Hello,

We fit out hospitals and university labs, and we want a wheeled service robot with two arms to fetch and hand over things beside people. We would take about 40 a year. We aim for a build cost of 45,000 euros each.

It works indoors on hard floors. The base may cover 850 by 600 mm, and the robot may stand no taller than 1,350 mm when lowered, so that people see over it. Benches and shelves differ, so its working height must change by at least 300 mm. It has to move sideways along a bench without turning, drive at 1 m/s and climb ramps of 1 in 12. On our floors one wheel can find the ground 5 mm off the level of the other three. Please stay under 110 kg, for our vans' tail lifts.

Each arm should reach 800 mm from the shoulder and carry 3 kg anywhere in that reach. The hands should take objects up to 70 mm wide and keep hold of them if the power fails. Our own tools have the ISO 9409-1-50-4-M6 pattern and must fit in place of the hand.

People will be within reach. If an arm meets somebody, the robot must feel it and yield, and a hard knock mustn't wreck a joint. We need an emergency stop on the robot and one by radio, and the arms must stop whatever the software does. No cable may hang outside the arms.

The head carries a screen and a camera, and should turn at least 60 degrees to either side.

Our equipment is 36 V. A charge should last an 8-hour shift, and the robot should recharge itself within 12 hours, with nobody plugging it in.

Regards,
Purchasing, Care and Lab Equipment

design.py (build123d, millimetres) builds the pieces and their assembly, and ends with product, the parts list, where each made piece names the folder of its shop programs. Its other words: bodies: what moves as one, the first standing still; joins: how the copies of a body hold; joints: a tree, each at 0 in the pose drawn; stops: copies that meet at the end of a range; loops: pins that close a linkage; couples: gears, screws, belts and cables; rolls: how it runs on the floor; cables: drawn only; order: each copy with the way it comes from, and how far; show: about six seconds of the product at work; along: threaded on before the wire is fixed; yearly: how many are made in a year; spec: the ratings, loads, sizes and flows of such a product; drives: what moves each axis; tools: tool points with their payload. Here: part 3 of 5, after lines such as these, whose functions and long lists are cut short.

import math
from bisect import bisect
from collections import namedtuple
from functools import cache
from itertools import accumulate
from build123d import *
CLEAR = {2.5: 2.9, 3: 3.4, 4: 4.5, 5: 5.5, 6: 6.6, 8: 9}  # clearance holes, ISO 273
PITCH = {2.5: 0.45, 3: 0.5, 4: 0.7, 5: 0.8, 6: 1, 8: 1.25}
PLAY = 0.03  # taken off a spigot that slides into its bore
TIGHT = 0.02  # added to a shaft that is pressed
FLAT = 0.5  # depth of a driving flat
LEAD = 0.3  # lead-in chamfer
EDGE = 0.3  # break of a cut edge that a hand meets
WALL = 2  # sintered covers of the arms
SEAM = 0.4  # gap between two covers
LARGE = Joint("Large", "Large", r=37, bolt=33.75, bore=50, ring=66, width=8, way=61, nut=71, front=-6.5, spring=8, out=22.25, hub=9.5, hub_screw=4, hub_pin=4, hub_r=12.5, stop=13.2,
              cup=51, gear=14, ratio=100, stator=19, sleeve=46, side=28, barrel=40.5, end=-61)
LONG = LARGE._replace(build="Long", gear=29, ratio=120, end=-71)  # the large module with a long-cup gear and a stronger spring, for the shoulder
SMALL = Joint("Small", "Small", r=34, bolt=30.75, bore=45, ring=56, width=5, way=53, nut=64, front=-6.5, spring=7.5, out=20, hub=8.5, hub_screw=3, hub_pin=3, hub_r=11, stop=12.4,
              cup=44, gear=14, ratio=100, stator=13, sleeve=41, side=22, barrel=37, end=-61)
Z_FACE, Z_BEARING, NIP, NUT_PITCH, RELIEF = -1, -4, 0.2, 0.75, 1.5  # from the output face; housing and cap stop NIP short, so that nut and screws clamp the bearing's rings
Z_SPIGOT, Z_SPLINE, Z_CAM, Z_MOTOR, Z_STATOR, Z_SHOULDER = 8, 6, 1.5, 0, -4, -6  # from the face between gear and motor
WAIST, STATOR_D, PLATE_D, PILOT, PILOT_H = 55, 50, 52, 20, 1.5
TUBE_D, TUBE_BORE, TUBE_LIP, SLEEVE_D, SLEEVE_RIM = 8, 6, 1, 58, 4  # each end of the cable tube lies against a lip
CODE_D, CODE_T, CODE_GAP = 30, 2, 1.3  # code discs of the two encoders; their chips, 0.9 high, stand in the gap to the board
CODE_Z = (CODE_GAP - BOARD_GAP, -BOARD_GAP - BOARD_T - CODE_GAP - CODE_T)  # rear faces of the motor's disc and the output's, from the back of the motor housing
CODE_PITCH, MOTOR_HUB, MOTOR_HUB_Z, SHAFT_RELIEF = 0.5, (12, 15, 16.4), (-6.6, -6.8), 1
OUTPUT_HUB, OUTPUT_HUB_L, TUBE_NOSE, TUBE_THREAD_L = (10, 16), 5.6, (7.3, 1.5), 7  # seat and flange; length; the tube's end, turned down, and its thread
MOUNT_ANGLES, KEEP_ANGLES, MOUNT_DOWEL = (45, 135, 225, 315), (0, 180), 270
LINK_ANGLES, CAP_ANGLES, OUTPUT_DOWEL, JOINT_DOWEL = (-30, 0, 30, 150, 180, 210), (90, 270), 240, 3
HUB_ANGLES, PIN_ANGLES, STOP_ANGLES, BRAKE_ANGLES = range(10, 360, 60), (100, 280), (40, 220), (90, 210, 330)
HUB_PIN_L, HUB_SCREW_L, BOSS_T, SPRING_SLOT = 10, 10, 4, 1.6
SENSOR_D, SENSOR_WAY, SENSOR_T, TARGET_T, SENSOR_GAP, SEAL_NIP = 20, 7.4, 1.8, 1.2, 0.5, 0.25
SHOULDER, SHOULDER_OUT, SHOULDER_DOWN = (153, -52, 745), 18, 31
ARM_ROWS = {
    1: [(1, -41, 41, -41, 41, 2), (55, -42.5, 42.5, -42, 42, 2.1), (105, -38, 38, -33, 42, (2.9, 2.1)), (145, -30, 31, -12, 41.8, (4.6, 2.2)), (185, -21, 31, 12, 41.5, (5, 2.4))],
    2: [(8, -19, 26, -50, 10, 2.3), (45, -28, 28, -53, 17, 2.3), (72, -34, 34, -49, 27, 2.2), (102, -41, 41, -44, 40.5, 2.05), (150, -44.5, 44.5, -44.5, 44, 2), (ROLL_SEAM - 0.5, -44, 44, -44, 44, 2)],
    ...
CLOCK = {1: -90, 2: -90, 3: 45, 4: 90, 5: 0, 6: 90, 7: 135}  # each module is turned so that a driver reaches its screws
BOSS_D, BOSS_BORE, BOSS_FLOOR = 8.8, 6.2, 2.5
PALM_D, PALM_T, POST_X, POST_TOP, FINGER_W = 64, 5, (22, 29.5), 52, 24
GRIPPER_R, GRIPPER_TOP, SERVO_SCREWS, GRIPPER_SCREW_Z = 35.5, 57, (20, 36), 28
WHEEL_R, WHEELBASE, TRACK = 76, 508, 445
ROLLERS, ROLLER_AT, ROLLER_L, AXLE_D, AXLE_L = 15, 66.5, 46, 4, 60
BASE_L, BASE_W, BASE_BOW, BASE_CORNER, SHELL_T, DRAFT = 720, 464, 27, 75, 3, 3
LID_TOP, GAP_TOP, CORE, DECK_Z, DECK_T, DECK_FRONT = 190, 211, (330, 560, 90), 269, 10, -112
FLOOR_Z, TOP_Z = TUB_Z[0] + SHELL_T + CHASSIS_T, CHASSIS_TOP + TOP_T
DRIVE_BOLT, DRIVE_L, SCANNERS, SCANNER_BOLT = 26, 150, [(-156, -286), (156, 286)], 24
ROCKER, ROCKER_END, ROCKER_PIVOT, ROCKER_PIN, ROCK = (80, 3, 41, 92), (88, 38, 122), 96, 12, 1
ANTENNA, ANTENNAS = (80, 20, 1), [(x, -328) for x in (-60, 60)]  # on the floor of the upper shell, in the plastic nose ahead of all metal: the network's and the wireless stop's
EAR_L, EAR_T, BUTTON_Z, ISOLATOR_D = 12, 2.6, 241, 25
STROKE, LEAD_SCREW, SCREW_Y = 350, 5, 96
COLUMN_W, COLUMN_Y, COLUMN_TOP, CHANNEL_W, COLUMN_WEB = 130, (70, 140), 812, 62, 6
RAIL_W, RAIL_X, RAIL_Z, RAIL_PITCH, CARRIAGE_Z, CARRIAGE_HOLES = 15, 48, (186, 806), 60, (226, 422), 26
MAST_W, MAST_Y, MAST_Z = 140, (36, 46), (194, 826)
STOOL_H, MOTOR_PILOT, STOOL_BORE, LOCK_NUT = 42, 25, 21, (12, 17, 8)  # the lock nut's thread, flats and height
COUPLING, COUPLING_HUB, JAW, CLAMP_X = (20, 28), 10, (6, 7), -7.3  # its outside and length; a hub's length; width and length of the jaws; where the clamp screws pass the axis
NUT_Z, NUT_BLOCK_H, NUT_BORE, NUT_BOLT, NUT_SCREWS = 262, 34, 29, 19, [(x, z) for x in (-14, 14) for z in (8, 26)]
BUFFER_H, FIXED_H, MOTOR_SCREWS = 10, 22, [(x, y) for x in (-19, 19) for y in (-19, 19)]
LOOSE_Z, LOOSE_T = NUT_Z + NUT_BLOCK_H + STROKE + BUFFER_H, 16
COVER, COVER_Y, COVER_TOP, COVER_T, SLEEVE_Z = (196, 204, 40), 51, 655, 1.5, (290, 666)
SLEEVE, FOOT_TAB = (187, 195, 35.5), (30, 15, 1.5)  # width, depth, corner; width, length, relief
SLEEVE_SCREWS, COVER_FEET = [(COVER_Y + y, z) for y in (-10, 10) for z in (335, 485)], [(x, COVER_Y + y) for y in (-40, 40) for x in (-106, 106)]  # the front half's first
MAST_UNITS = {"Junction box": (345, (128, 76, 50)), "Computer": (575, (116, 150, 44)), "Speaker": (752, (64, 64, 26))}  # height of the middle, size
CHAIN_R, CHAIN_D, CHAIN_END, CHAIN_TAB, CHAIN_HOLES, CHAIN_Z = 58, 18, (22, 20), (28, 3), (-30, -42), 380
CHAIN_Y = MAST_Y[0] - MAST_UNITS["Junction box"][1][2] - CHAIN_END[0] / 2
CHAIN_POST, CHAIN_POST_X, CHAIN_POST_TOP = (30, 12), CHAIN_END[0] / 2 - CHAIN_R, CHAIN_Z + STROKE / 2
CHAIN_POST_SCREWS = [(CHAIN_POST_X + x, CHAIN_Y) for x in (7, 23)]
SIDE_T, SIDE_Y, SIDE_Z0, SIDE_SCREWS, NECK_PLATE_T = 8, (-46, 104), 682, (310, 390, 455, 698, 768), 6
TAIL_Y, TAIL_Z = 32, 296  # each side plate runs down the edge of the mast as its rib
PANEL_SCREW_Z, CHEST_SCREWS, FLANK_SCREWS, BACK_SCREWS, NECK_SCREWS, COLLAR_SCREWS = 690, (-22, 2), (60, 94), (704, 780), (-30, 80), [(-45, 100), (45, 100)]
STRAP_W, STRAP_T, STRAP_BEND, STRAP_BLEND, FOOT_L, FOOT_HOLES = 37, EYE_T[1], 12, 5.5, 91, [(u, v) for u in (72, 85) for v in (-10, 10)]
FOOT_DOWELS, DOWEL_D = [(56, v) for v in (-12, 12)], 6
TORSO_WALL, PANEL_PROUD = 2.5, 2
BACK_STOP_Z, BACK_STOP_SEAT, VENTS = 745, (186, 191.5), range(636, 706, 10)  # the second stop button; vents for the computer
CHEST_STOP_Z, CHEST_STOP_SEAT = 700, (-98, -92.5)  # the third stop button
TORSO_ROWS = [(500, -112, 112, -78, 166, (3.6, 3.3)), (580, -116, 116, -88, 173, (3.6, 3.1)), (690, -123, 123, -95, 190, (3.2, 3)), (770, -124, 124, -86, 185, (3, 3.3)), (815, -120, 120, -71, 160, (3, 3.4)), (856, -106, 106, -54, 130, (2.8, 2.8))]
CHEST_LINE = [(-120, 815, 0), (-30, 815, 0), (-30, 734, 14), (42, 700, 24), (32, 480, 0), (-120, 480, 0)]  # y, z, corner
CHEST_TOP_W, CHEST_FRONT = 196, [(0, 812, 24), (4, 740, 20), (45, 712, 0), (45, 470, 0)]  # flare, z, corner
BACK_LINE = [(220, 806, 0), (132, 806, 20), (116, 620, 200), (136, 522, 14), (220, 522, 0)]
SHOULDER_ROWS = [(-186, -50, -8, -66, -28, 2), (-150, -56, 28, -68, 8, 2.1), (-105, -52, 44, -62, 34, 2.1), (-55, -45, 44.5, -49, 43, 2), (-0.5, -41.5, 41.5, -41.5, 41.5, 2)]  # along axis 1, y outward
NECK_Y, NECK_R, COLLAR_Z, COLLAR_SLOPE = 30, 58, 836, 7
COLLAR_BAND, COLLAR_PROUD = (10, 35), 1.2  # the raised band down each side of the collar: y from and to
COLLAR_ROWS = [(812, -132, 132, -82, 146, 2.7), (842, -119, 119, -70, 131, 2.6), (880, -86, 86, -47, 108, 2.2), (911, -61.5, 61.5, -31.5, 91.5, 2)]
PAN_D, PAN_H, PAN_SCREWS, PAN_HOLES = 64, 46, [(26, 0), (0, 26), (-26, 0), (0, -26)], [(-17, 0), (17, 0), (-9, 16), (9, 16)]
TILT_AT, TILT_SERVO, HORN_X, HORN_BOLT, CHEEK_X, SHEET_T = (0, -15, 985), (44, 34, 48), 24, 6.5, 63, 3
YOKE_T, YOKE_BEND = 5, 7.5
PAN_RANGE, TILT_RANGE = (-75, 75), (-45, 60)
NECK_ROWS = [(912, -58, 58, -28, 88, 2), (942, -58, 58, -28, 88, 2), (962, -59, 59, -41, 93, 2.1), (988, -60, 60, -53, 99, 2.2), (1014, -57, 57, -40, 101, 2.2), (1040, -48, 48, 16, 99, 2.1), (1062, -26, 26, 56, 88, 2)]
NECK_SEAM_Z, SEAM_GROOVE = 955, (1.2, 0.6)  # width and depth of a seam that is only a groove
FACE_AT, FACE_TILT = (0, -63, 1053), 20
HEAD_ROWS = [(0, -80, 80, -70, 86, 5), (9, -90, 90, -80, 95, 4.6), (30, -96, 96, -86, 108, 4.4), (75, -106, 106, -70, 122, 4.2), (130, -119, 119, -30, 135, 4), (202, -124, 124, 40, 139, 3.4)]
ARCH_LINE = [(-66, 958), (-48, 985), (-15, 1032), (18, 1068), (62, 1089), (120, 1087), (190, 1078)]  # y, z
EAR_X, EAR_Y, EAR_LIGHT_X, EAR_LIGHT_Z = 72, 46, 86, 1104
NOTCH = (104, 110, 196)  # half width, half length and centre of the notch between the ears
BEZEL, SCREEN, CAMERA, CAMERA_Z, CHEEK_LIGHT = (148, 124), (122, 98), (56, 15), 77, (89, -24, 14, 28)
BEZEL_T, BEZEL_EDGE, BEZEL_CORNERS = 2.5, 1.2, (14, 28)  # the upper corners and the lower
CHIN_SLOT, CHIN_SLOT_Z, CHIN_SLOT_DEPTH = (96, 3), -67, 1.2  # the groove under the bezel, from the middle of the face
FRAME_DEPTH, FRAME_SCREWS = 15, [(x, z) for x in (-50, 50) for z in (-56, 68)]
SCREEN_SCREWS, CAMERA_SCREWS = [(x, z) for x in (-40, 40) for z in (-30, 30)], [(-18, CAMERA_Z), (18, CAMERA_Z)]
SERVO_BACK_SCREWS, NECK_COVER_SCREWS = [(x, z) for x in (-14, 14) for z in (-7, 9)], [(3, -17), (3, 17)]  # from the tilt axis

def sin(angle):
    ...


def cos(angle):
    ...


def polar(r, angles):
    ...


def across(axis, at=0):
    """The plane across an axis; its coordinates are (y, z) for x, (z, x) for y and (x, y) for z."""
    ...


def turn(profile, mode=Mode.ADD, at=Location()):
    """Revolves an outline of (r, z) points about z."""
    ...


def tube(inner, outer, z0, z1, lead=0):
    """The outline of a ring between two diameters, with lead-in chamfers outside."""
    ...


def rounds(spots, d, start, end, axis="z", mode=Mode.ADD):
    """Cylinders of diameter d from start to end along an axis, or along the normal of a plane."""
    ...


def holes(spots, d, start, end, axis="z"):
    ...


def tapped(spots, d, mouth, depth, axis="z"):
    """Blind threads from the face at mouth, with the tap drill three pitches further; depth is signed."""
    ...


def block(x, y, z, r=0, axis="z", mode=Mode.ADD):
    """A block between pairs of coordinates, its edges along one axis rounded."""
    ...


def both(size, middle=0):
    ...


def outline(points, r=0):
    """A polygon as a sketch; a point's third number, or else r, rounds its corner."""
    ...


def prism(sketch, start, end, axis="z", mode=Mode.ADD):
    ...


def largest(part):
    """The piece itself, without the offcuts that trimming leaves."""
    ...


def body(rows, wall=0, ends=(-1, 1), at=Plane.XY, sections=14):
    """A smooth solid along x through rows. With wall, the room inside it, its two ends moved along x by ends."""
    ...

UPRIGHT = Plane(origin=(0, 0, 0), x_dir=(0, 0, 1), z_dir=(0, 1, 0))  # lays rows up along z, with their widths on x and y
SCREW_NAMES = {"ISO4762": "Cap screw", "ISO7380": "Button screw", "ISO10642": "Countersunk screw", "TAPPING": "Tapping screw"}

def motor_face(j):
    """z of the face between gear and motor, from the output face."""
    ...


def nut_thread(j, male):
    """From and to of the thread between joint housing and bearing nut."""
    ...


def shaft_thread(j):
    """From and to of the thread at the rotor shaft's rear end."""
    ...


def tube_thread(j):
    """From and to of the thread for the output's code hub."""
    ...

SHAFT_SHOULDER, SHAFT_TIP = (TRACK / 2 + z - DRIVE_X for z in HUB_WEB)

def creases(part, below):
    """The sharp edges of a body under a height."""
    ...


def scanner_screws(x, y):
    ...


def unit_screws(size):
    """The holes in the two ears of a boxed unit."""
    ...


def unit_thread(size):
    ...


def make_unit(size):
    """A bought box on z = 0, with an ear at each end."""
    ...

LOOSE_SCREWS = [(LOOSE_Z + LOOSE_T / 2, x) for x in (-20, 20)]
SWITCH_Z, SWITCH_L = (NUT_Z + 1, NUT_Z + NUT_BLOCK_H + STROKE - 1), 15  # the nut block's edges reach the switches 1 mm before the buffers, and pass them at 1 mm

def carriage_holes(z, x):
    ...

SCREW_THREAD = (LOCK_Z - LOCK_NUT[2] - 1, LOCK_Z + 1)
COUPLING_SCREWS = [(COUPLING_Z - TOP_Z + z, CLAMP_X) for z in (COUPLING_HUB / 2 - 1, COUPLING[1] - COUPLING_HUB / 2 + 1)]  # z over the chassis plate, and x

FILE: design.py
@cache
def make_motor_stool():
    """Sets the fixed bearing in line with the motor, with room for coupling and lock nut between them; two holes in line with the clamp screws serve to retighten them."""
    with BuildPart() as stool:
        block(both(50), both(50), (0, STOOL_H), 5)
        rounds([(0, 0)], MOTOR_PILOT - PLAY, -3, 0)
        holes([(0, 0)], STOOL_BORE, -3, STOOL_H)
        holes(MOTOR_SCREWS, CLEAR[4], 0, STOOL_H)
        holes(COUPLING_SCREWS, 6, -25, 0, "y")
    return stool.part


@cache
def make_lift_motor_hub():
    """The gearmotor's shaft with its flat; z = 0 is the motor's face."""
    with BuildPart() as shaft:
        turn([(0, -23.5), (9, -23.5), (9, 3), (5, 3), (5, 20 - LEAD), (5 - LEAD, 20), (0, 20)])
        block((5 - FLAT, 6), both(12), (6, 20), mode=Mode.SUBTRACT)
    return shaft.part


@cache
def make_ball_nut():
    with BuildPart() as nut:
        turn([(8.05, -10), (24, -10), (24, 0), (14 - PLAY / 2, 0), (14 - PLAY / 2, NUT_BLOCK_H), (8.05, NUT_BLOCK_H)])
        holes(polar(NUT_BOLT, MOUNT_ANGLES), CLEAR[5], -10, 0)
    return nut.part


@cache
def make_nut_block():
    """The nut floats in its bore until it has found the screw's line. The origin is on the ball screw, at the block's underside."""
    with BuildPart() as part:
        block(both(54), (MAST_Y[1] - SCREW_Y, 28), (0, NUT_BLOCK_H), 3)
        holes([(0, 0)], NUT_BORE, 0, NUT_BLOCK_H)
        tapped(polar(NUT_BOLT, MOUNT_ANGLES), 5, 0, 12)
        tapped([(z, x) for x, z in NUT_SCREWS], 5, MAST_Y[1] - SCREW_Y, 12, "y")
    return part.part


@cache
def make_bearing_block():
    """Holds the loose bearing at the top of the ball screw."""
    rear = COLUMN_Y[1] - COLUMN_WEB - SCREW_Y
    with BuildPart() as part:
        block(both(54), (-20, rear), (0, LOOSE_T), 3)
        holes([(0, 0)], 18, 0, LOOSE_T)
        holes([(0, 0)], 26, 7, LOOSE_T)
        tapped([(z - LOOSE_Z, x) for z, x in LOOSE_SCREWS], 5, rear, -12, "y")
    return part.part


@cache
def make_fixed_bearing():
    with BuildPart() as housing:
        block(both(50), both(50), (0, FIXED_H), 5)
        rounds([(0, 0)], STOOL_BORE - PLAY, -2, 0)
        holes([(0, 0)], 17.2, -2, FIXED_H)
        holes(MOTOR_SCREWS, CLEAR[4], 0, FIXED_H)
    return housing.part


@cache
def make_lift_motor():
    """z = 0 is its face."""
    with BuildPart() as case:
        turn([(0, -118), (27, -118), (28.5, -116), (28.5, -40), (32, -40), (32, 0), ((MOTOR_PILOT - PLAY) / 2, 0), ((MOTOR_PILOT - PLAY) / 2, 3), (9.05, 3), (9.05, -24), (0, -24)])
        holes(MOTOR_SCREWS, 4, -9, 0)
    return case.part


@cache
def make_carriage_plate():
    """The mast that lifts the torso."""
    with BuildPart() as plate:
        block(both(MAST_W), MAST_Y, MAST_Z)
        holes([p for z in CARRIAGE_Z for side in (-1, 1) for p in carriage_holes(z, side * RAIL_X)], CLEAR[4], *MAST_Y, "y")
        holes([(NUT_Z + z, x) for x, z in NUT_SCREWS], CLEAR[5], *MAST_Y, "y")
        for z, size in MAST_UNITS.values():
            holes([(z + v, u) for u, v in unit_screws(size)], unit_thread(size), *MAST_Y, "y")
        for side in (-1, 1):
            tapped([(sum(MAST_Y) / 2, z) for z in SIDE_SCREWS], 5, side * MAST_W / 2, -side * 12, "x")
            holes(tip_reliefs(), CLEAR[6], side * MAST_W / 2, side * (MAST_W / 2 - 2), "x")
    return plate.part


def tip_reliefs():
    """(y, z) of the shoulder's screws whose tips meet the mast's edge."""
    return [(y, z) for y, z in on_side_plate(FOOT_HOLES) if MAST_Y[0] < y < MAST_Y[1]]


@cache
def make_chain_post():
    with BuildPart() as post:
        block((CHAIN_POST_X, CHAIN_POST_X + CHAIN_POST[0]), both(CHAIN_POST[1], CHAIN_Y), (TOP_Z, CHAIN_POST_TOP))
        tapped(CHAIN_POST_SCREWS, 5, TOP_Z, 14)
        tapped([(CHAIN_Y, CHAIN_POST_TOP + z) for z in CHAIN_HOLES], 4, CHAIN_POST_X, 8, "x")
    return post.part


@cache
def make_chain_end():
    """The drag chain's end bracket lies on z = 0; the chain leaves it at y = 0."""
    (wide, long), (tab, t) = CHAIN_END, CHAIN_TAB
    with BuildPart() as end:
        block(both(wide), (-long, 0), (0, wide), 2, "y")
        block(both(CHAIN_D), (-long, 0), both(CHAIN_D, wide / 2), mode=Mode.SUBTRACT)
        block(both(CHAIN_POST[1]), (-long - tab, -long), (0, t))
        holes([(0, y) for y in CHAIN_HOLES], CLEAR[4], 0, t)
    return end.part


@cache
def make_junction_box():
    z, size = MAST_UNITS["Junction box"]
    with BuildPart() as box:
        add(make_unit(size))
        holes(CHAIN_TAPS, 4, size[2] - 7, size[2])
    return box.part


CHAIN_TAPS = [(CHAIN_R, CHAIN_Z + z - MAST_UNITS["Junction box"][0]) for z in CHAIN_HOLES]


def casing(size, z):
    """The front half of a round-cornered tube about the column; the rear half is the same piece, turned round."""
    w, d, r = size
    block(both(w), both(d, COVER_Y), z, r)
    block(both(w - 2 * COVER_T), both(d - 2 * COVER_T, COVER_Y), z, r - COVER_T, mode=Mode.SUBTRACT)
    block(both(2 * w), (COVER_Y - SEAM / 2, COVER_Y + d), z, mode=Mode.SUBTRACT)


def outer_rim(part):
    """The cut edges round the outer skin of a casing: its front face, and all that runs on from it without a crease."""
    sharp, skin = creases(part, math.inf), [part.faces().sort_by(Axis.Y)[0]]
    for face in skin:
        smooth = [edge for edge in face.edges() if edge not in sharp]
        skin += [other for other in part.faces() if other not in skin and any(edge in smooth for edge in other.edges())]
    return [edge for face in skin for edge in face.edges() if edge in sharp]


@cache
def make_column_cover():
    """Each half stands on two bent feet"""
    (wide, long, relief), x, z, t = FOOT_TAB, COVER[0] / 2, DECK_Z + DECK_T, COVER_T
    angle = [(z + 3 * t, x - t), (z, x - t, 2 * t), (z, x + long), (z + t, x + long), (z + t, x, t), (z + 3 * t, x)]
    with BuildPart() as cover:
        casing(COVER, (z, COVER_TOP))
        for u, y in COVER_FEET[:2]:
            block((0, u), both(wide + 2 * relief, y), (z, z + 3 * t), mode=Mode.SUBTRACT)
            prism(outline([(p[0], math.copysign(p[1], u), *p[2:]) for p in angle]), *both(wide, y), "y")
        chamfer(outer_rim(cover.part), EDGE)
        holes(COVER_FEET[:2], CLEAR[4], z, z + t)
    return cover.part


@cache
def make_lift_sleeve():
    """Rises out of the column cover with the torso."""
    with BuildPart() as sleeve:
        casing(SLEEVE, SLEEVE_Z)
        holes(SLEEVE_SCREWS[:2], CLEAR[3], *both(2 * SLEEVE[0]), "x")
    return sleeve.part

# ---------------------------------------------------------------- torso frame
SIDE_X, NECK_PLATE_TOP, PAN_WAY = MAST_W / 2 + SIDE_T, MAST_Z[1] + NECK_PLATE_T, (-16, 14)


def shoulder_place(side):
    """The output face of axis 1, with x along the axis."""
    return Pos(side * SHOULDER[0], *SHOULDER[1:]) * Rot(0, 0, side * SHOULDER_OUT - 90) * Rot(0, SHOULDER_DOWN, 0)


def bracket_place(side):
    """The middle of a shoulder bracket's eye: z runs back along axis 1, x toward the torso."""
    place = Plane(shoulder_place(side))
    inward = Vector(-side, 0, 0)
    return Location(Plane(place.origin + place.x_dir * (motor_face(LONG) + Z_SHOULDER), inward - place.x_dir * inward.dot(place.x_dir), -place.x_dir))


STRAP_LEAN = math.degrees(math.asin(sin(SHOULDER_OUT) * cos(SHOULDER_DOWN)))
STRAP_APEX = (bracket_place(1).position.X - SIDE_X) / cos(STRAP_LEAN)
FOOT_PLACE = Pos(STRAP_APEX, 0, 0) * Rot(0, -90 - STRAP_LEAN, 0)  # the foot's outer face, x along the foot
SHOULDER_SCREWS = [Pos(0, 0, STRAP_T / 2) * Rot(0, 0, a) * Rot(0, 90, 0) * Pos(0, 0, LARGE.r) for a in (155, 205)]  # on the rim of the eye


def on_side_plate(spots):
    """(y, z) of places on a shoulder bracket's foot."""
    return [tuple((bracket_place(1) * FOOT_PLACE * Pos(u, v)).position)[1:] for u, v in spots]


def strap_plan(length):
    """A shoulder bracket's eye, blended into a strap that ends this far from its middle."""
    with BuildSketch() as plan:
        Circle(LARGE.r)
        Rectangle(length, STRAP_W, align=(Align.MIN, Align.CENTER))
        fillet([v for v in plan.vertices() if 0 < v.X < length - 1], STRAP_BLEND)
    return plan.sketch

@cache
def make_shoulder_bracket():
    """An eye for the first module, angled so that its foot lies on the torso's side plate; milled from a quenched and tempered block."""
    turn_up, t = 90 + STRAP_LEAN, STRAP_T
    tip, inner = (STRAP_APEX + FOOT_L * cos(turn_up), FOOT_L * sin(turn_up)), STRAP_APEX - t * math.tan(math.radians(turn_up / 2))
    with BuildPart() as part:
        prism(outline([(0, 0), (STRAP_APEX, 0, STRAP_BEND + t), tip, (tip[0] - t * sin(turn_up), tip[1] + t * cos(turn_up)), (inner, t, STRAP_BEND), (0, t)]), *both(STRAP_W), Plane.XZ)
        prism(strap_plan(inner - STRAP_BEND * math.tan(math.radians(turn_up / 2))), 0, t)
        holes([(0, 0)], WAIST + PLAY, 0, t)
        holes(polar(LARGE.bolt, MOUNT_ANGLES), CLEAR[3], 0, t)
        holes(polar(LARGE.bolt, [-MOUNT_DOWEL - CLOCK[1]]), JOINT_DOWEL + PLAY, 0, t)
        holes(FOOT_HOLES, CLEAR[6], 0, t, Plane(FOOT_PLACE))
        holes(FOOT_DOWELS, DOWEL_D + 0.05, 0, t, Plane(FOOT_PLACE))
        for place in SHOULDER_SCREWS:
            tapped([(0, 0)], 3, 0, -6, Plane(place))
    return part.part


@cache
def make_side_plate():
    """x = 0 is its middle; left and right are alike."""
    x, (front, rear) = both(SIDE_T), SIDE_Y
    with BuildPart() as plate:
        prism(outline([(front, MAST_Z[1]), (front, SIDE_Z0), (TAIL_Y, SIDE_Z0, 12), (TAIL_Y, TAIL_Z), (rear - 34, TAIL_Z), (rear, SIDE_SCREWS[1], 20), (rear, MAST_Z[1])], 3), *x, "x")
        holes([(sum(MAST_Y) / 2, z) for z in SIDE_SCREWS], CLEAR[5], *x, "x")
        holes(on_side_plate(FOOT_HOLES), 6, *x, "x")
        holes(on_side_plate(FOOT_DOWELS), DOWEL_D - 1.5 * TIGHT, *x, "x")
        holes([(y, PANEL_SCREW_Z) for y in CHEST_SCREWS + FLANK_SCREWS] + SLEEVE_SCREWS, 3, *x, "x")
        tapped([(0, y) for y in NECK_SCREWS], 4, MAST_Z[1], -9)
        tapped([(z, 0) for z in BACK_SCREWS], 3, SIDE_Y[1], -7, "y")
    return plate.part


@cache
def make_neck_plate():
    z = (MAST_Z[1], NECK_PLATE_TOP)
    with BuildPart() as plate:
        block(both(2 * SIDE_X + 4), (SIDE_Y[0] + 6, 110), z, 16)
        holes([(side * (SIDE_X - SIDE_T / 2), y) for side in (-1, 1) for y in NECK_SCREWS], CLEAR[4], *z)
        holes([(x, NECK_Y + y) for x, y in PAN_SCREWS], CLEAR[4], *z)
        holes(COLLAR_SCREWS, 3, *z)
        holes([(0, NECK_Y - 4)], 20, *z)
        holes([PAN_WAY], 10, *z)
    return plate.part


# ---------------------------------------------------------------- torso covers
COLLAR_PLANE = Plane((0, NECK_Y, COLLAR_Z), (1, 0, 0), (0, -sin(COLLAR_SLOPE), cos(COLLAR_SLOPE)))


@cache
def trunk(wall=0):
    """The torso's body up to the collar; a negative wall swells it for the panels that stand proud."""
    with BuildPart() as shape:
        add(body(TORSO_ROWS, wall, (-1, 0) if wall > 0 else (0, 0), UPRIGHT, 16))
        split(bisect_by=COLLAR_PLANE.offset(-max(wall, 0)), keep=Keep.BOTTOM)
    return shape.part


@cache
def shoulder(wall=0):
    return body(SHOULDER_ROWS, wall, (2 if wall > 0 else 0, 1), Plane(shoulder_place(1)))


def cut_chest_field(gap, mode):
    """The chest panel's field: its outline from the side, with round top corners from the front."""
    with BuildPart() as field:
        prism(outline([(y + gap, z + gap, r) for y, z, r in CHEST_LINE]), -160, 160, "x")
        prism(outline([(x * (CHEST_TOP_W / 2 + gap + flare), z + gap, r) for x in (1, -1) for flare, z, r in CHEST_FRONT[::x]]), -130, 130, Plane.XZ, Mode.INTERSECT)
    add(field.part, mode=mode)


def cut_back_field(gap, mode):
    prism(outline([(y - gap, z + math.copysign(gap, z - 700), r) for y, z, r in BACK_LINE]), -160, 160, "x", mode)


def panel(field, spots, seats, axis):
    """A light panel of the torso, with bosses that reach in to the side plates."""
    with BuildPart() as room:
        add(trunk(TORSO_WALL - PANEL_PROUD))
        for seat in seats:
            holes(spots, 10, seat, 2 * seat, axis)
    with BuildPart() as shell:
        add(trunk(-PANEL_PROUD))
        add(room.part, mode=Mode.SUBTRACT)
        field(0, Mode.INTERSECT)
        for seat in seats:
            rounds(spots, 9.6, seat, 1.3 * seat, axis)
            holes(spots, CLEAR[3], seat, 2 * seat, axis)
            holes(spots, BOSS_BORE, seat + math.copysign(BOSS_FLOOR, seat), 2 * seat, axis)
    return shell.part


@cache
def make_chest_panel():
    with BuildPart() as chest:
        add(panel(cut_chest_field, [(y, PANEL_SCREW_Z) for y in CHEST_SCREWS], (-SIDE_X, SIDE_X), "x"))
        add([shoulder(-0.8), shoulder(-0.8).mirror(Plane.YZ)], mode=Mode.SUBTRACT)
        rounds([(CHEST_STOP_Z, 0)], 36, *CHEST_STOP_SEAT, "y")
        holes([(CHEST_STOP_Z, 0)], 32, CHEST_STOP_SEAT[1], -60, "y")
        holes([(CHEST_STOP_Z, 0)], 22.3, *CHEST_STOP_SEAT, "y")
    return largest(chest.part)


@cache
def make_back_panel():
    with BuildPart() as back_panel:
        add(panel(cut_back_field, [(z, side * (SIDE_X - SIDE_T / 2)) for z in BACK_SCREWS for side in (-1, 1)], (SIDE_Y[1],), "y"))
        add([shoulder(-0.8), shoulder(-0.8).mirror(Plane.YZ)], mode=Mode.SUBTRACT)
        rounds([(BACK_STOP_Z, 0)], 36, *BACK_STOP_SEAT, "y")
        holes([(BACK_STOP_Z, 0)], 32, 150, BACK_STOP_SEAT[0], "y")
        holes([(BACK_STOP_Z, 0)], 22.3, *BACK_STOP_SEAT, "y")
        for z in VENTS:
            block(both(90), (150, 200), both(4, z), 1.9, "y", Mode.SUBTRACT)
    return largest(back_panel.part)


@cache
def shoulder_shell():
    """What stands out of the trunk round the first module."""
    with BuildPart() as room:
        add(shoulder(TORSO_WALL))
        for place in SHOULDER_SCREWS:
            holes([(0, 0)], BOSS_D, 0, 12, Plane(bracket_place(1) * place))
    with BuildPart() as shell:
        add(shoulder())
        add(room.part, mode=Mode.SUBTRACT)
        for place in SHOULDER_SCREWS:
            holes([(0, 0)], CLEAR[3], -1, 12, Plane(bracket_place(1) * place))
            holes([(0, 0)], BOSS_BORE, BOSS_FLOOR, 12, Plane(bracket_place(1) * place))
    return shell.part


SHOULDER_SEAM = Plane(shoulder_place(1) * Rot(-90, 0, 0))  # upright through axis 1, z outward


@cache
def make_left_shoulder_cover():
    with BuildPart() as cover:
        add(shoulder_shell())
        split(bisect_by=SHOULDER_SEAM.offset(SEAM))
        add(trunk(-SEAM), mode=Mode.SUBTRACT)
    return largest(cover.part)


@cache
def make_left_flank_cover():
    """The black side of the torso, with the inner half of the shoulder."""
    spots = [(y, PANEL_SCREW_Z) for y in FLANK_SCREWS]
    with BuildPart() as trough:
        add(shoulder_shell())
        split(bisect_by=SHOULDER_SEAM, keep=Keep.BOTTOM)
        add(trunk(TORSO_WALL / 2), mode=Mode.SUBTRACT)
    with BuildPart() as room:
        add(trunk(TORSO_WALL))
        holes(spots, 10, SIDE_X, 160, "x")
    with BuildPart() as cover:
        add(trunk())
        add(room.part, mode=Mode.SUBTRACT)
        split(bisect_by=Plane.YZ.offset(SEAM / 2))
        cut_chest_field(0.8, Mode.SUBTRACT)
        cut_back_field(0.8, Mode.SUBTRACT)
        add(shoulder(TORSO_WALL / 2), mode=Mode.SUBTRACT)
        add(largest(trough.part))
        block(both(2 * SIDE_X + 8), (SIDE_Y[0] - 2, 116), (MAST_Z[1] - 6, 870), 4, mode=Mode.SUBTRACT)
        holes(spots, CLEAR[3], SIDE_X, 160, "x")
        holes(spots, BOSS_BORE, SIDE_X + BOSS_FLOOR, 160, "x")
    return largest(cover.part)


def mirrored(part):
    with BuildPart() as twin:
        add(part)
        mirror(about=Plane.YZ, mode=Mode.REPLACE)
    return twin.part


@cache
def make_right_shoulder_cover():
    return mirrored(make_left_shoulder_cover())


@cache
def make_right_flank_cover():
    return mirrored(make_left_flank_cover())


@cache
def make_collar():
    with BuildPart() as room:
        add(body(COLLAR_ROWS, TORSO_WALL, at=UPRIGHT))
        holes(COLLAR_SCREWS, 10, NECK_PLATE_TOP, 920)
    with BuildPart() as band:
        add(body(COLLAR_ROWS, -COLLAR_PROUD, (0, 0), UPRIGHT))
        block(both(300), COLLAR_BAND, (800, 920), mode=Mode.INTERSECT)
    with BuildPart() as collar:
        add([body(COLLAR_ROWS, at=UPRIGHT), band.part])
        split(bisect_by=COLLAR_PLANE.offset(SEAM))
        rounds(COLLAR_SCREWS, 10, NECK_PLATE_TOP, 850)
        add(room.part, mode=Mode.SUBTRACT)
        holes(COLLAR_SCREWS, CLEAR[3], NECK_PLATE_TOP, 920)
        holes(COLLAR_SCREWS, BOSS_BORE, NECK_PLATE_TOP + BOSS_FLOOR, 920)
    return collar.part


# ---------------------------------------------------------------- neck
YOKE_Z, YOKE_Y, YOKE_TOP, YOKE_W, YOKE_END = NECK_PLATE_TOP + PAN_H + 3, TILT_AT[1] + TILT_SERVO[1] / 2, TILT_AT[2] + 18, 46, NECK_Y + 24


@cache
def make_pan_drive():
    with BuildPart() as case:
        turn([(6, 0), (PAN_D / 2, 0), (PAN_D / 2, PAN_H), (24.05, PAN_H), (24.05, PAN_H - 6.1), (6, PAN_H - 6.1)])
        holes(PAN_SCREWS, 4, 0, 8)
    return case.part


@cache
def make_pan_flange():
    with BuildPart() as flange:
        turn(tube(12, 48, PAN_H - 6, PAN_H + 3))
        holes(PAN_HOLES, 3, PAN_H - 4, PAN_H + 3)
    return flange.part


@cache
def make_neck_yoke():
    """An angle from the pan drive up to the tilt servo"""
    t = YOKE_T
    with BuildPart() as yoke:
        prism(outline([(YOKE_END, YOKE_Z), (YOKE_END, YOKE_Z + t), (YOKE_Y + t, YOKE_Z + t, YOKE_BEND), (YOKE_Y + t, YOKE_TOP), (YOKE_Y, YOKE_TOP), (YOKE_Y, YOKE_Z, YOKE_BEND + t)]), *both(YOKE_W), "x")
        holes([(x, NECK_Y + y) for x, y in PAN_HOLES], CLEAR[3], YOKE_Z, YOKE_Z + t)
        holes([(0, NECK_Y)], 12, YOKE_Z, YOKE_Z + t)
        holes([(TILT_AT[2] + z, x) for x, z in SERVO_BACK_SCREWS], CLEAR[3], YOKE_Y, YOKE_Y + t, "y")
        holes([(TILT_AT[2], 0)], 10, YOKE_Y, YOKE_Y + t, "y")  # way for the servo's plug
    return yoke.part


@cache
def make_tilt_servo():
    """The origin is on the tilt axis."""
    w, d, h = TILT_SERVO
    with BuildPart() as case:
        block(both(w), both(d), both(h), 9, "x")
        holes([(0, 0)], 8.1, -w, w, "x")
        holes([(z, x) for x, z in SERVO_BACK_SCREWS], 3, d / 2 - 6, d / 2, "y")
        for side in (-1, 1):
            holes([(0, 0)], 20.2, side * (HORN_X - 5.1), side * w, "x")
            holes(NECK_COVER_SCREWS, 3, side * (w / 2 - 7), side * w, "x")
    return case.part


@cache
def make_tilt_horns():
    with BuildPart() as horns:
        rounds([(0, 0)], 8, -HORN_X + 1, HORN_X - 1, "x")
        for side in (-1, 1):
            rounds([(0, 0)], 20, side * (HORN_X - 5), side * HORN_X, "x")
            holes(polar(HORN_BOLT, BRAKE_ANGLES), 3, side * (HORN_X - 5), side * HORN_X, "x")
    return horns.part


def tilt_spacer_profile():
    return tube(7, 20, 0, CHEEK_X - HORN_X, 0.5)


@cache
def make_tilt_spacer():
    with BuildPart() as spacer:
        turn(tilt_spacer_profile())
        holes(polar(HORN_BOLT, BRAKE_ANGLES), CLEAR[3], 0, CHEEK_X - HORN_X)
    return spacer.part


@cache
def make_left_neck_cover():
    seat, spots = TILT_SERVO[0] / 2, [(TILT_AT[1] + y, TILT_AT[2] + z) for y, z in NECK_COVER_SCREWS]
    with BuildPart() as room:
        add(body(NECK_ROWS, WALL, (-1, -WALL), UPRIGHT, 11))
        holes(spots, BOSS_D, seat, 80, "x")
    with BuildPart() as seam:
        block(both(300), both(300), both(SEAM_GROOVE[0], NECK_SEAM_Z))
        add(body(NECK_ROWS, SEAM_GROOVE[1], (0, 0), UPRIGHT, 11), mode=Mode.SUBTRACT)
    with BuildPart() as cover:
        add(body(NECK_ROWS, at=UPRIGHT, sections=11))
        add([room.part, seam.part], mode=Mode.SUBTRACT)
        split(bisect_by=Plane.YZ.offset(SEAM / 2))
        holes(spots, CLEAR[3], 0, 80, "x")
        holes(spots, BOSS_BORE, seat + BOSS_FLOOR, 80, "x")
        holes([TILT_AT[1:]], 22, 0, 80, "x")
        block(both(16), (-60, 20), (1006, 1040), 4, "y", Mode.SUBTRACT)  # slot for the head's cable
    return cover.part


@cache
def make_right_neck_cover():
    return mirrored(make_left_neck_cover())


# ---------------------------------------------------------------- head
FACE = Pos(FACE_AT) * Rot(90 - FACE_TILT, 0, 0)  # x across the face, y up it, z out of it
HEAD_AXIS = Plane(FACE_AT, -Plane(FACE).z_dir, Plane(FACE).y_dir)
PIVOT = Plane(FACE).to_local_coords(Vector(TILT_AT))
FRAME_H, CHEEK_TOP = (-64, 84), -12


def head(wall=0):
    """A hood that flares back from the face, arched underneath, and notched between the ears."""
    with BuildPart() as shape:
        add(body(HEAD_ROWS, wall, (wall, -wall), HEAD_AXIS))
        with BuildSketch(Plane.YZ.offset(-150)):
            with BuildLine():
                arch = Spline(*[(y - wall * 0.7, z + wall) for y, z in ARCH_LINE])
                Polyline(arch @ 1, (230, (arch @ 1).Y), (230, 900), ((arch @ 0).X, 900), arch @ 0)
            make_face()
        extrude(amount=300, dir=(1, 0, 0), mode=Mode.SUBTRACT)
        with BuildSketch(Plane.XY.offset(1000)):
            with Locations((0, NOTCH[2])):
                Ellipse(NOTCH[0] + wall, NOTCH[1] + wall)
        extrude(amount=200, mode=Mode.SUBTRACT)
    return shape.part


def cheek_place(side):
    """The middle of a cheek light, z out of the head."""
    return FACE * Pos(side * CHEEK_LIGHT[0], CHEEK_LIGHT[1], -9) * Rot(0, side * 54, 0)


def cut_cheek(side, gap, mode):
    with BuildSketch(Plane(cheek_place(side)).offset(-10)) as oval:
        Ellipse(CHEEK_LIGHT[2] + gap, CHEEK_LIGHT[3] + gap)
    extrude(oval.sketch, 20, mode=mode)


@cache
def head_skin():
    with BuildPart() as room:
        add(head(TORSO_WALL))
        for side in (-1, 1):
            block((side * (EAR_X - TORSO_WALL), side * 160), (EAR_Y - TORSO_WALL, 260), (1000, 1200), mode=Mode.SUBTRACT)
    with BuildPart() as skin:
        add(head())
        add(room.part, mode=Mode.SUBTRACT)
    return skin.part


@cache
def make_head_shell():
    face = Plane(FACE)
    with BuildPart() as shell:
        add(head_skin())
        for side in (-1, 1):
            block((side * EAR_X, side * 160), (EAR_Y, 260), (1000, 1200), mode=Mode.SUBTRACT)
            cut_cheek(side, 0.05, Mode.SUBTRACT)
            holes([(EAR_LIGHT_Z, side * EAR_LIGHT_X)], 4, EAR_Y - 5, EAR_Y, "y")
        prism(outline([(-72, 940), (-72, 990), (-20, 1070), (40, 1104), (80, 1104), (80, 940)]), *both(2 * (CHEEK_X + SHEET_T + 3)), "x", Mode.SUBTRACT)  # way for neck and frame
        holes([(0, NECK_Y - TILT_AT[1])], 2 * NECK_R + 14, -140, -30, Plane(Pos(TILT_AT) * Rot(-TILT_RANGE[1], 0, 0)))  # the neck under the lowered chin
        with BuildSketch(face.offset(1)):
            RectangleRounded(SCREEN[0] - 10, SCREEN[1] - 10, 8)
            with Locations((0, CAMERA_Z)):
                RectangleRounded(*CAMERA, 6)
        extrude(amount=-5, mode=Mode.SUBTRACT)
        with BuildSketch(face.offset(1)):
            with Locations((0, CHIN_SLOT_Z)):
                SlotOverall(*CHIN_SLOT)
        extrude(amount=-1 - CHIN_SLOT_DEPTH, mode=Mode.SUBTRACT)
        rounds(FRAME_SCREWS, 8, -FRAME_DEPTH, -1, face)
        holes(FRAME_SCREWS, 2.3, -FRAME_DEPTH, -3, face)
    return largest(shell.part)


@cache
def make_left_ear_lens():
    with BuildPart() as ear:
        add(head_skin())
        block((EAR_X, 160), (EAR_Y, 260), (1000, 1200), mode=Mode.INTERSECT)
        block(both(15, EAR_LIGHT_X), (EAR_Y, EAR_Y + 40), both(15, EAR_LIGHT_Z), 2, "y", Mode.SUBTRACT)
    return largest(ear.part)


@cache
def make_right_ear_lens():
    return mirrored(make_left_ear_lens())


@cache
def make_left_cheek_lens():
    with BuildPart() as lens:
        add(head_skin())
        cut_cheek(1, 0, Mode.INTERSECT)
    return largest(lens.part)


@cache
def make_right_cheek_lens():
    return mirrored(make_left_cheek_lens())


@cache
def make_bezel():
    with BuildPart() as bezel:
        (left, right), (low, high), (upper, lower) = both(BEZEL[0]), both(BEZEL[1]), BEZEL_CORNERS
        prism(outline([(left, low, lower), (right, low, lower), (right, high, upper), (left, high, upper)]), 0, BEZEL_T)
        chamfer(bezel.faces().sort_by(Axis.Z)[-1].edges(), BEZEL_EDGE)
        block(both(SCREEN[0] + 0.6), both(SCREEN[1] + 0.6, 4), (0, BEZEL_T), 12.3, mode=Mode.SUBTRACT)
    return bezel.part


@cache
def make_face_window():
    with BuildPart() as window:
        block(both(SCREEN[0]), both(SCREEN[1]), (0, 2), 12)
    return window.part


@cache
def make_head_frame():
    """A plate behind the face, with two cheeks bent back to the tilt axis; in the coordinates of the face"""
    t, x, front = SHEET_T, CHEEK_X + SHEET_T, -FRAME_DEPTH
    half = [(x, front, 2 * t), (x, PIVOT.Z - 13), (x - t, PIVOT.Z - 13), (x - t, front - t, t)]
    with BuildPart() as frame:
        prism(outline([(p[1], p[0], *p[2:]) for p in half + [(-p[0], *p[1:]) for p in half[::-1]]]), FRAME_H[0], CHEEK_TOP, "y")
        prism(outline([(FRAME_H[0], 0), (FRAME_H[0], front - 3 * t), (PIVOT.Y - 13, PIVOT.Z - 13, 10), (PIVOT.Y + 13, PIVOT.Z - 13, 10), (CHEEK_TOP, front - 3 * t), (CHEEK_TOP, 0)]), -x, x, "x", Mode.INTERSECT)
        prism(outline([(side * u, v, r) for side in (1, -1) for u, v, r in ((x - 3 * t, FRAME_H[0], 4), (x - 3 * t, FRAME_H[1] - 8, 4), (30, FRAME_H[1], 4))[::side]]), front - t, front)
        holes(FRAME_SCREWS + SCREEN_SCREWS + CAMERA_SCREWS, CLEAR[3], front - t, front)
        holes([(0, 10)], 20, front - t, front)  # ways for the plugs of screen and camera
        holes([(0, CAMERA_Z - 1)], 8, front - t, front)
        holes([(PIVOT.Y + u, PIVOT.Z + v) for u, v in polar(HORN_BOLT, [a + FACE_TILT - 90 for a in BRAKE_ANGLES])], CLEAR[3], -x, x, "x")
    return frame.part


@cache
def make_face_screen():
    with BuildPart() as screen:
        block(both(SCREEN[0] - 4), both(SCREEN[1] - 4), (-FRAME_DEPTH, -3), 3)
        holes(SCREEN_SCREWS, 3, -FRAME_DEPTH, 6 - FRAME_DEPTH)
    return screen.part


@cache
def make_depth_camera():
    with BuildPart() as camera:
        block(both(CAMERA[0] - 1), both(CAMERA[1] - 1, CAMERA_Z), (-FRAME_DEPTH, 0.5), 5.5)
        holes(CAMERA_SCREWS, 3, -FRAME_DEPTH, 6 - FRAME_DEPTH)
        holes([(x, CAMERA_Z) for x in (-17, -2, 16)], 8, -0.7, 0.5)
    return camera.part


@cache
def make_head_light():
    with BuildPart() as light:
        block(both(13), both(13), (0, 2.5), 2)
    return light.part


# ================================================================ pieces
PIECES, PLACES, BODIES = {}, {}, {"base": []}
JOINS, JOINTS, DRIVES, COUPLES, LOOPS, TOOLS, ORDER = [], [], [], [], [], [], []
AL, STEEL = "aluminium 6061-T6", "mild steel S235"
BLACK, GREY, BLACK_METAL = "#1c1b20 plastic", "#cfcecb paint", "#1c1b20 paint"


def made(material, finish, *names):
    for name in names:
        PIECES[name] = {"folder": name.lower().replace(" ", "_"), "material": material, "finish": finish}


def bought(name, label, grams, finish="steel", material="steel", threads=()):
    PIECES[name] = {"bought": label, "grams": grams, "finish": finish, "material": material, **({"threads": list(threads)} if threads else {})}


def threads(spots, d, start, end, axis="z", male=False, pitch=None):
    """Threads of a piece, made or bought."""
    return [{"male": male, "d": d, "pitch": pitch or PITCH[d], "from": list(across(axis, start).from_local_coords(p)), "to": list(across(axis, end).from_local_coords(p))} for p in spots]


# Gear sets, brake, code discs, seal and the small roller bearing are made to order in these sizes; each is drawn without its teeth, rollers or coils
for j, gear, grams in ((LONG, "size 20, long cup, high torque, 120:1, 64 N m average, 113 N m peak", (100, 45, 70)), (LARGE, "size 20, flat, 100:1, 34 N m average, 57 N m peak", (100, 26, 60)),
                       (SMALL, "size 17, flat, 100:1, 27 N m average, 37 N m peak", (90, 20, 46))):
    made(AL, BLACK_METAL, f"{j.build} joint housing")
    PIECES[f"{j.build} joint housing"]["threads"] = threads([(0, 0)], j.nut, nut_thread(j, True)[0] - 0.5, nut_thread(j, True)[1], male=True, pitch=NUT_PITCH)
    made("stainless steel 304", "stainless steel", f"{j.build} cable tube")
    PIECES[f"{j.build} cable tube"]["threads"] = threads([(0, 0)], TUBE_D, *tube_thread(j), male=True, pitch=CODE_PITCH)
    made("alloy steel 42CrMo4", "blackened steel", f"{j.build} spring disc")
    for name, mass in zip(("circular spline", "flexspline", "wave generator"), grams):
        bought(f"{j.build} {name}", f"strain wave gear set {gear}", mass)
for j, motor, share, ring_grams, nut_metal in ((LARGE, "50x14, 36 V, 0.54 N m", 1, 40, "alloy steel 42CrMo4"), (SMALL, "50x08, 36 V, 0.3 N m", 0.7, 16, AL)):
    made(nut_metal, BLACK_METAL, f"{j.name} bearing nut")
    PIECES[f"{j.name} bearing nut"]["threads"] = threads([(0, 0)], j.nut, *nut_thread(j, False)[::-1], pitch=NUT_PITCH)
    made(AL, "aluminium", *(f"{j.name} {n}" for n in ("motor housing", "output cap", "motor sleeve")))
    made("alloy steel 42CrMo4", "blackened steel", f"{j.name} rotor shaft")
    PIECES[f"{j.name} rotor shaft"]["threads"] = threads([(0, 0)], MOTOR_HUB[0], shaft_thread(j)[0] + 0.35, shaft_thread(j)[1], male=True, pitch=CODE_PITCH)
    bought(f"{j.name} stator", f"frameless brushless motor {motor}", round(105 * share), "copper")
    bought(f"{j.name} rotor", f"frameless brushless motor {motor}", round(40 * share))
    for name in ("outer", "inner"):
        bought(f"{j.name} roller bearing {name} ring", f"crossed roller bearing {j.bore}x{j.ring}x{j.width}", ring_grams)
    bought(f"{j.name} lip seal", f"lip seal {j.bore + 4}x{j.bore + 8}x2.5", 1, "black rubber", "rubber NBR")
    bought(f"{j.name} hub pin", f"hardened dowel pin ISO 8734 {j.hub_pin}x{HUB_PIN_L}", round(0.062 * j.hub_pin ** 2, 1))
made("brass C360", "brass", "Motor code hub", "Output code hub")
PIECES["Motor code hub"]["threads"] = threads([(0, 0)], MOTOR_HUB[0], MOTOR_HUB_Z[1], CODE_Z[0], pitch=CODE_PITCH)
PIECES["Output code hub"]["threads"] = threads([(0, 0)], TUBE_D, OUTPUT_HUB_L, 2 * CODE_PITCH, pitch=CODE_PITCH)
DOWELS = {"Output dowel": 18, "Mount dowel": 16, "Sleeve dowel": 10, "Overload pin": 10}
for name, length in DOWELS.items():
    bought(name, f"hardened dowel pin ISO 8734 {JOINT_DOWEL}x{length}", round(0.055 * length, 1))
bought("Link plug", "keyed plug and socket, two poles of 15 A and four for bus and stop pair", 4, BLACK, "PA6")
made(AL, "aluminium", "Bearing plate")
made("alloy steel 42CrMo4", "blackened steel", "Link 1 bracket", "Shoulder bracket")
made("aluminium 7075-T6", "aluminium", *(f"Link {k} bracket" for k in ARM_ROWS if k > 1))
made("PA12", BLACK, *(f"Link {k} {side} cover" for k in ARM_ROWS for side in ("front", "rear")), "Joint cap", "Gripper cover")
made("FR4", "green plastic", "Drive board", "Power board")
PIECES.update({"Motor bearing outer ring": {"bought": "BEARING 6802"}, "Motor bearing inner ring": {"bought": "BEARING 6802"}, "Axle nut": {"bought": "ISO10511 M4"},
               "Screw bearing outer ring": {"bought": "BEARING 6000"}, "Screw bearing inner ring": {"bought": "BEARING 6000"},
               "Finger pin": {"bought": "ISO2338 3x30"}, "Tool dowel": {"bought": "ISO2338 6x10"}, "Pivot nut": {"bought": "ISO7040 M10"}, "Shoulder dowel": {"bought": "ISO2338 6x16"}})
bought("Wave washer", "wave washer 21x23.8 for bearing preload", 0.3, material="spring steel")
bought("Spring bearing", "ball bearing MR128, 8x12x3.5", 1)
bought("Brake", "spring-applied hollow-shaft brake 24 V 4 W, 0.6 N m", 62)
bought("Brake disc", "spring-applied hollow-shaft brake 24 V 4 W, 0.6 N m", 10)
for name, bore in (("Motor", MOTOR_HUB[1]), ("Output", OUTPUT_HUB[0])):  # the field of poles so fine dies within a millimetre, so neither disc reaches the other's chip
    bought(f"{name} encoder ring", f"nonius code disc {bore}x{CODE_D} on a steel back, 32 and 31 pole pairs, for an absolute encoder, 18 bit", 7, "blackened steel")
bought("Twist sensor", f"inductive ring encoder 10x{SENSOR_D}, 3.3 V, 20 bit, stator and target", 2, "green plastic", "FR4")
bought("Twist target", PIECES["Twist sensor"]["bought"], 1, "green plastic", "FR4")
made(AL, BLACK_METAL, "Tool flange", "Palm")
made(AL, "aluminium", "Fingertip", "Wheel hub", "Chassis plate", "Nut block", "Bearing block", "Carriage plate", "Side plate", "Neck plate", "Belly tray", "Axle hanger", "Motor stool", "Chain post")
made("stainless steel 304", "stainless steel", "Finger crank", "Finger link")
made("rubber NBR", "black rubber", "Finger pad")
bought("Finger drive", "servo gearmotor 36 V 20 W with self-locking worm, 400:1, 2.5 N m, 4 N m peak, with bus driver and stop input", 75, BLACK, AL, threads([(0, z) for z in SERVO_SCREWS], 3, POST_X[0], POST_X[0] - 6, "x"))
bought("Finger shaft", PIECES["Finger drive"]["bought"], 10, threads=[t for s in (-1, 1) for t in threads([(0, 0)], 3, s * 14.8, s * 7)])
bought("Crank screw", "flanged button screw ISO 7380-2 M3x6", 0.6, threads=threads([(0, 0)], 3, 0, -6, male=True))
bought("Roller", f"mecanum roller {2 * (WHEEL_R - ROLLER_AT):g}x{ROLLER_L} with two bearings and a spacer tube", 15, "#9a979c plastic", "TPU")
bought("Wheel drive", "brushless servo motor 36 V 150 W with planetary gear 20:1, spring-applied brake 0.25 N m, encoder and driver with safe stop input", 2150, BLACK_METAL, threads=threads(polar(DRIVE_BOLT, MOUNT_ANGLES), 5, 0, -10))
bought("Wheel shaft", PIECES["Wheel drive"]["bought"], 120, threads=threads([(0, 0)], 5, SHAFT_TIP - 0.5, SHAFT_TIP - 15))
bought("Roller axle", f"axle bolt M{AXLE_D}x{AXLE_L} with button head", 7, "zinc steel", threads=threads([(0, 0)], AXLE_D, 9 - AXLE_L, -AXLE_L, male=True))
bought("Hub washer", "heavy washer 5.3x24x3", 10, "blackened steel")
made("ABS", GREY, "Lower shell", "Scanner lid", "Upper shell", "Front top")
made(AL, "#26232b paint", "Deck")
made("PA12", BLACK, "Deck guard", "Dock block", *(f"{side} {n} cover" for side in ("Left", "Right") for n in ("flank", "shoulder", "neck")))
made("brass C260", "nickel", "Dock contact")
made(STEEL, "zinc steel", "Chassis", "Rear axle", "Axle plate")
bought("Axle bush", "flanged sintered bronze bush 12x14x12", 6, "bronze", "phosphor bronze")
bought("Axle pivot", "shoulder screw ISO 7379 12x80 M10", 95, "blackened steel", threads=threads([(0, 0)], 10, 0.1 - ROCKER[0], -15.9 - ROCKER[0], male=True, pitch=1.5))
made("structural steel S355", "zinc steel", "Left wheel plate", "Right wheel plate")
made("aluminium 6063-T6", "aluminium", "Column")
made("PA12", GREY, "Chest panel", "Back panel", "Collar", "Head shell")
made("ABS", "#5a5058 paint", "Bezel")
made("acrylic", "#2b2632 plastic", "Face window")
made("resin", "#ffe2bd plastic", *(f"{side} {n} lens" for side in ("Left", "Right") for n in ("ear", "cheek")))
made("aluminium 5052-H32", BLACK_METAL, "Neck yoke", "Head frame", "Column cover", "Lift sleeve")
made(AL, BLACK_METAL, "Tilt spacer")
bought("Light strip", "LED strip 12 V 4 W in a diffuser", 10, "#ffe6fa plastic", "PC")
bought("Head light", "LED module 12 V 1 W", 2, "white plastic", "PC")
bought("Laser scanner", "laser scanner 12 V 4 W, 270 degrees, 10 m", 250, BLACK, "PC", threads(scanner_screws(0, 0), 3, 0, 7))
for name, label, d, finish in (("Stop", "emergency stop button 22 mm, two break contacts, 60 V 3 A", 22, "red plastic"), ("Power", "latching push button 16 mm, 48 V 6 A", 16, "stainless steel")):
    bought(f"{name} button", label, 2 * d, finish, "PA6", threads([(0, 0)], d, 0, -14, male=True, pitch=1))
    bought(f"{name} button nut", f"panel nut M{d}x1", 3, BLACK, "PA6", threads([(0, 0)], d, 0, 5, pitch=1))
bought("Battery isolator", "battery isolator switch 48 V 100 A with key", 110, "red plastic", "PA6", threads([(0, 0)], ISOLATOR_D, 9, -SHELL_T, male=True, pitch=1.5))
bought("Isolator nut", f"panel nut M{ISOLATOR_D}x1.5", 4, BLACK, "PA6", threads([(0, 0)], ISOLATOR_D, 0, 5, pitch=1.5))
for name, label, grams, finish in (("Battery", "lithium battery pack 36 V 20 Ah with protection board, thermistor and fuse", 5600, "#24457a plastic"), ("Contactor", "DC contactor 48 V 60 A with mirror contact, coil 36 V 3 W", 190, BLACK),
                                   ("Converter", "DC converter 36 V to 12 V 150 W", 420, "aluminium"), ("Network switch", "Ethernet switch with wireless unit, antenna socket and USB server 12 V 5 W", 160, BLACK_METAL),
                                   ("Stop receiver", "wireless stop receiver 12 V 2 W with antenna socket and programmable two-channel safety relay", 140, "yellow plastic"),
                                   ("Braking resistor", "aluminium-clad braking resistor 3.3 ohm 50 W", 45, "aluminium"), ("Inertial unit", "inertial unit 5 V, USB", 20, "orange plastic"),
                                   ("Computer", "industrial computer 12 V 65 W with fan and fieldbus port", 1300, "dark grey paint"), ("Junction box", "fieldbus junction with fused outputs, 36 V 30 A, 12 V 10 A and stop pair", 340, BLACK_METAL), ("Speaker", "boxed speaker 5 V 3 W, USB", 110, BLACK)):
    bought(name, label, grams, finish, AL, threads(CHAIN_TAPS, 4, MAST_UNITS[name][1][2], MAST_UNITS[name][1][2] - 7) if name == "Junction box" else ())
bought("Antenna", f"adhesive wide-band antenna {ANTENNA[0]}x{ANTENNA[1]}, 0.7 to 6 GHz, with coaxial lead and plug", 12, BLACK, "FR4")
bought("Chain end", f"end bracket of a drag chain {CHAIN_D}x{CHAIN_D}, radius {CHAIN_R}, with strain relief", 6, BLACK, "PA6")
STANDOFFS = {"Lower standoff": (10, 6, GAP_TOP - SHELL_T - TOP_Z, 8), "Upper standoff": (10, 6, DECK_Z - GAP_TOP - SHELL_T, 14), "Board standoff": (5.5, 3, 8, 3.5),
             "Sleeve standoff": (5.5, 3, SLEEVE[0] / 2 - COVER_T - SIDE_X, 6)}

for name, (flats, d, length, stud) in STANDOFFS.items():
    bought(name, f"hexagon standoff M{d}x{length:g}, male and female", round(flats ** 2 * length / 150), "zinc steel", threads=threads([(0, 0)], d, 0, -stud, male=True) + threads([(0, 0)], d, length, length - min(length - 2, 2.5 * d)))
bought("Rail", "profile rail guide size 15", 880)
bought("Carriage", "profile rail guide size 15", 180, threads=threads(carriage_holes(0, 0), 4, -24, -18.5, "y"))
bought("Ball screw", f"ball screw 16x{LEAD_SCREW} with flanged nut", 720, threads=threads([(0, 0)], LOCK_NUT[0], *SCREW_THREAD, male=True, pitch=1))
bought("Ball nut", PIECES["Ball screw"]["bought"], 190)
for name, grams in (("Fixed bearing", 300), ("Fixed bearing sleeve", 20)):
    bought(name, "flanged angular contact bearing unit, bore 12", grams, "blackened steel")
bought("Screw lock nut", f"self-locking nut M{LOCK_NUT[0]}x1, {LOCK_NUT[1]} across flats", 9, "blackened steel", threads=threads([(0, 0)], LOCK_NUT[0], 0, LOCK_NUT[2], pitch=1))
bought("Lift motor", "brushless servo motor 36 V 100 W with gear 4:1, brake, absolute encoder and driver with safe stop input", 1400, BLACK_METAL, threads=threads(MOTOR_SCREWS, 4, 0, -9))
bought("Lift motor hub", PIECES["Lift motor"]["bought"], 40)
for name in ("Coupling", "Coupling hub"):
    bought(name, f"backlash-free jaw coupling {COUPLING[0]}x{COUPLING[1]} with clamp hubs, bores 10, 3 N m", 9, "aluminium", AL)
bought("Buffer", f"rubber buffer ring 19x28x{BUFFER_H}", 4, "black rubber", "rubber NBR")
bought("End switch", "inductive sensor M8x1, 12 V, 2 mm on any metal", 6, threads=threads([(0, 0)], 8, 0, SWITCH_L, male=True, pitch=1))
bought("Pan drive", "hollow-shaft servo actuator 36 V 30 W, 4 N m", 330, BLACK_METAL, AL, threads(PAN_SCREWS, 4, 0, 8))
bought("Pan flange", PIECES["Pan drive"]["bought"], 60, "aluminium", AL, threads(PAN_HOLES, 3, PAN_H + 3, PAN_H - 4))
bought("Plate bush", "nylon edge bush for a 20 mm hole", 1, BLACK, "PA6")
bought("Chassis bush", "nylon edge bush for a 24 mm hole", 1, BLACK, "PA6")
bought("Yoke bush", "nylon edge bush for a 12 mm hole", 0.2, BLACK, "PA6")
bought("Tilt servo", "servo gearmotor 36 V 25 W, 4 N m, with bus driver", 150, BLACK, AL, threads([(z, x) for x, z in SERVO_BACK_SCREWS], 3, TILT_SERVO[1] / 2, TILT_SERVO[1] / 2 - 6, "y")
       + [t for s in (-1, 1) for t in threads(NECK_COVER_SCREWS, 3, s * TILT_SERVO[0] / 2, s * (TILT_SERVO[0] / 2 - 7), "x")])
bought("Tilt horns", PIECES["Tilt servo"]["bought"], 18, "aluminium", AL, [t for s in (-1, 1) for t in threads(polar(HORN_BOLT, BRAKE_ANGLES), 3, s * HORN_X, s * (HORN_X - 5), "x")])
bought("Face screen", "colour display 12 V 3 W", 150, BLACK, "glass", threads(SCREEN_SCREWS, 3, -FRAME_DEPTH, 6 - FRAME_DEPTH))
bought("Depth camera", "depth camera with microphones, USB 5 V 2 W", 45, BLACK, AL, threads(CAMERA_SCREWS, 3, -FRAME_DEPTH, 6 - FRAME_DEPTH))

# ================================================================ places, joints and order of assembly
HERE, FLIP, ALONG_X, ALONG_Y = Location(), Rot(180, 0, 0), Location(across("x")), Location(across("y"))
X, Y, Z = Vector(1, 0, 0), Vector(0, 1, 0), Vector(0, 0, 1)


def put(piece, place, owner):
    """Places a copy on a moving body and gives its name."""
    PLACES.setdefault(piece, []).append(place)
    BODIES.setdefault(owner, []).append(name := f"{piece}-{len(PLACES[piece])}")
    return name


def point(place, *at):
    return [round(v, 3) for v in (place * Pos(*at)).position] if at else [round(v, 3) for v in place.position]


def way(place, direction=Z):
    return [round(v, 6) for v in (place * Pos(direction)).position - place.position]


def step(names, place=None, direction=Z, travel=60):
    """Copies that go in together, coming from a direction in the coordinates of place."""
    names = [names] if isinstance(names, str) else list(names)
    return {"put": names} if place is None else {"put": names, "from": way(place, direction), "travel": travel}


def group(name, steps):
    ORDER.append({"group": name, "steps": steps})
    return "@" + name


def screws(kind, d, length, place, spots, face, owner, down=True, travel=0, aside=None):
    """A step that drives screws at spots, their heads on z = face of place, pointing down its z or up; aside is the way from which they are brought over their holes."""
    piece = f"{SCREW_NAMES[kind]} {'' if kind == 'TAPPING' else 'M'}{d}x{length}"
    PIECES[piece] = {"bought": f"{kind} {piece.split()[-1]}"}
    names = [put(piece, place * Pos(x, y, face) * (HERE if down else FLIP), owner) for x, y in spots]
    out, travel = Z if down else -Z, travel or length + 4
    return step(names, place, out, travel) if aside is None else {"put": names, "path": [way(place, out * travel), way(place, aside)]}


def join(how, first, *others):
    JOINS.extend([first, other, how] for other in others)


def hinge(name, on, moves, place, span=None, pose=0):
    JOINTS.append({"name": name, "type": "hinge", "on": on, "moves": moves, "at": point(place), "axis": way(place), **({"range": [span[0] - pose, span[1] - pose]} if span else {})})


def drive(joint, by, rated, peak, speed, brake=False):
    DRIVES.append({"joint": joint, "by": by, "rated": rated, "peak": peak, "speed": speed, "brake": brake})
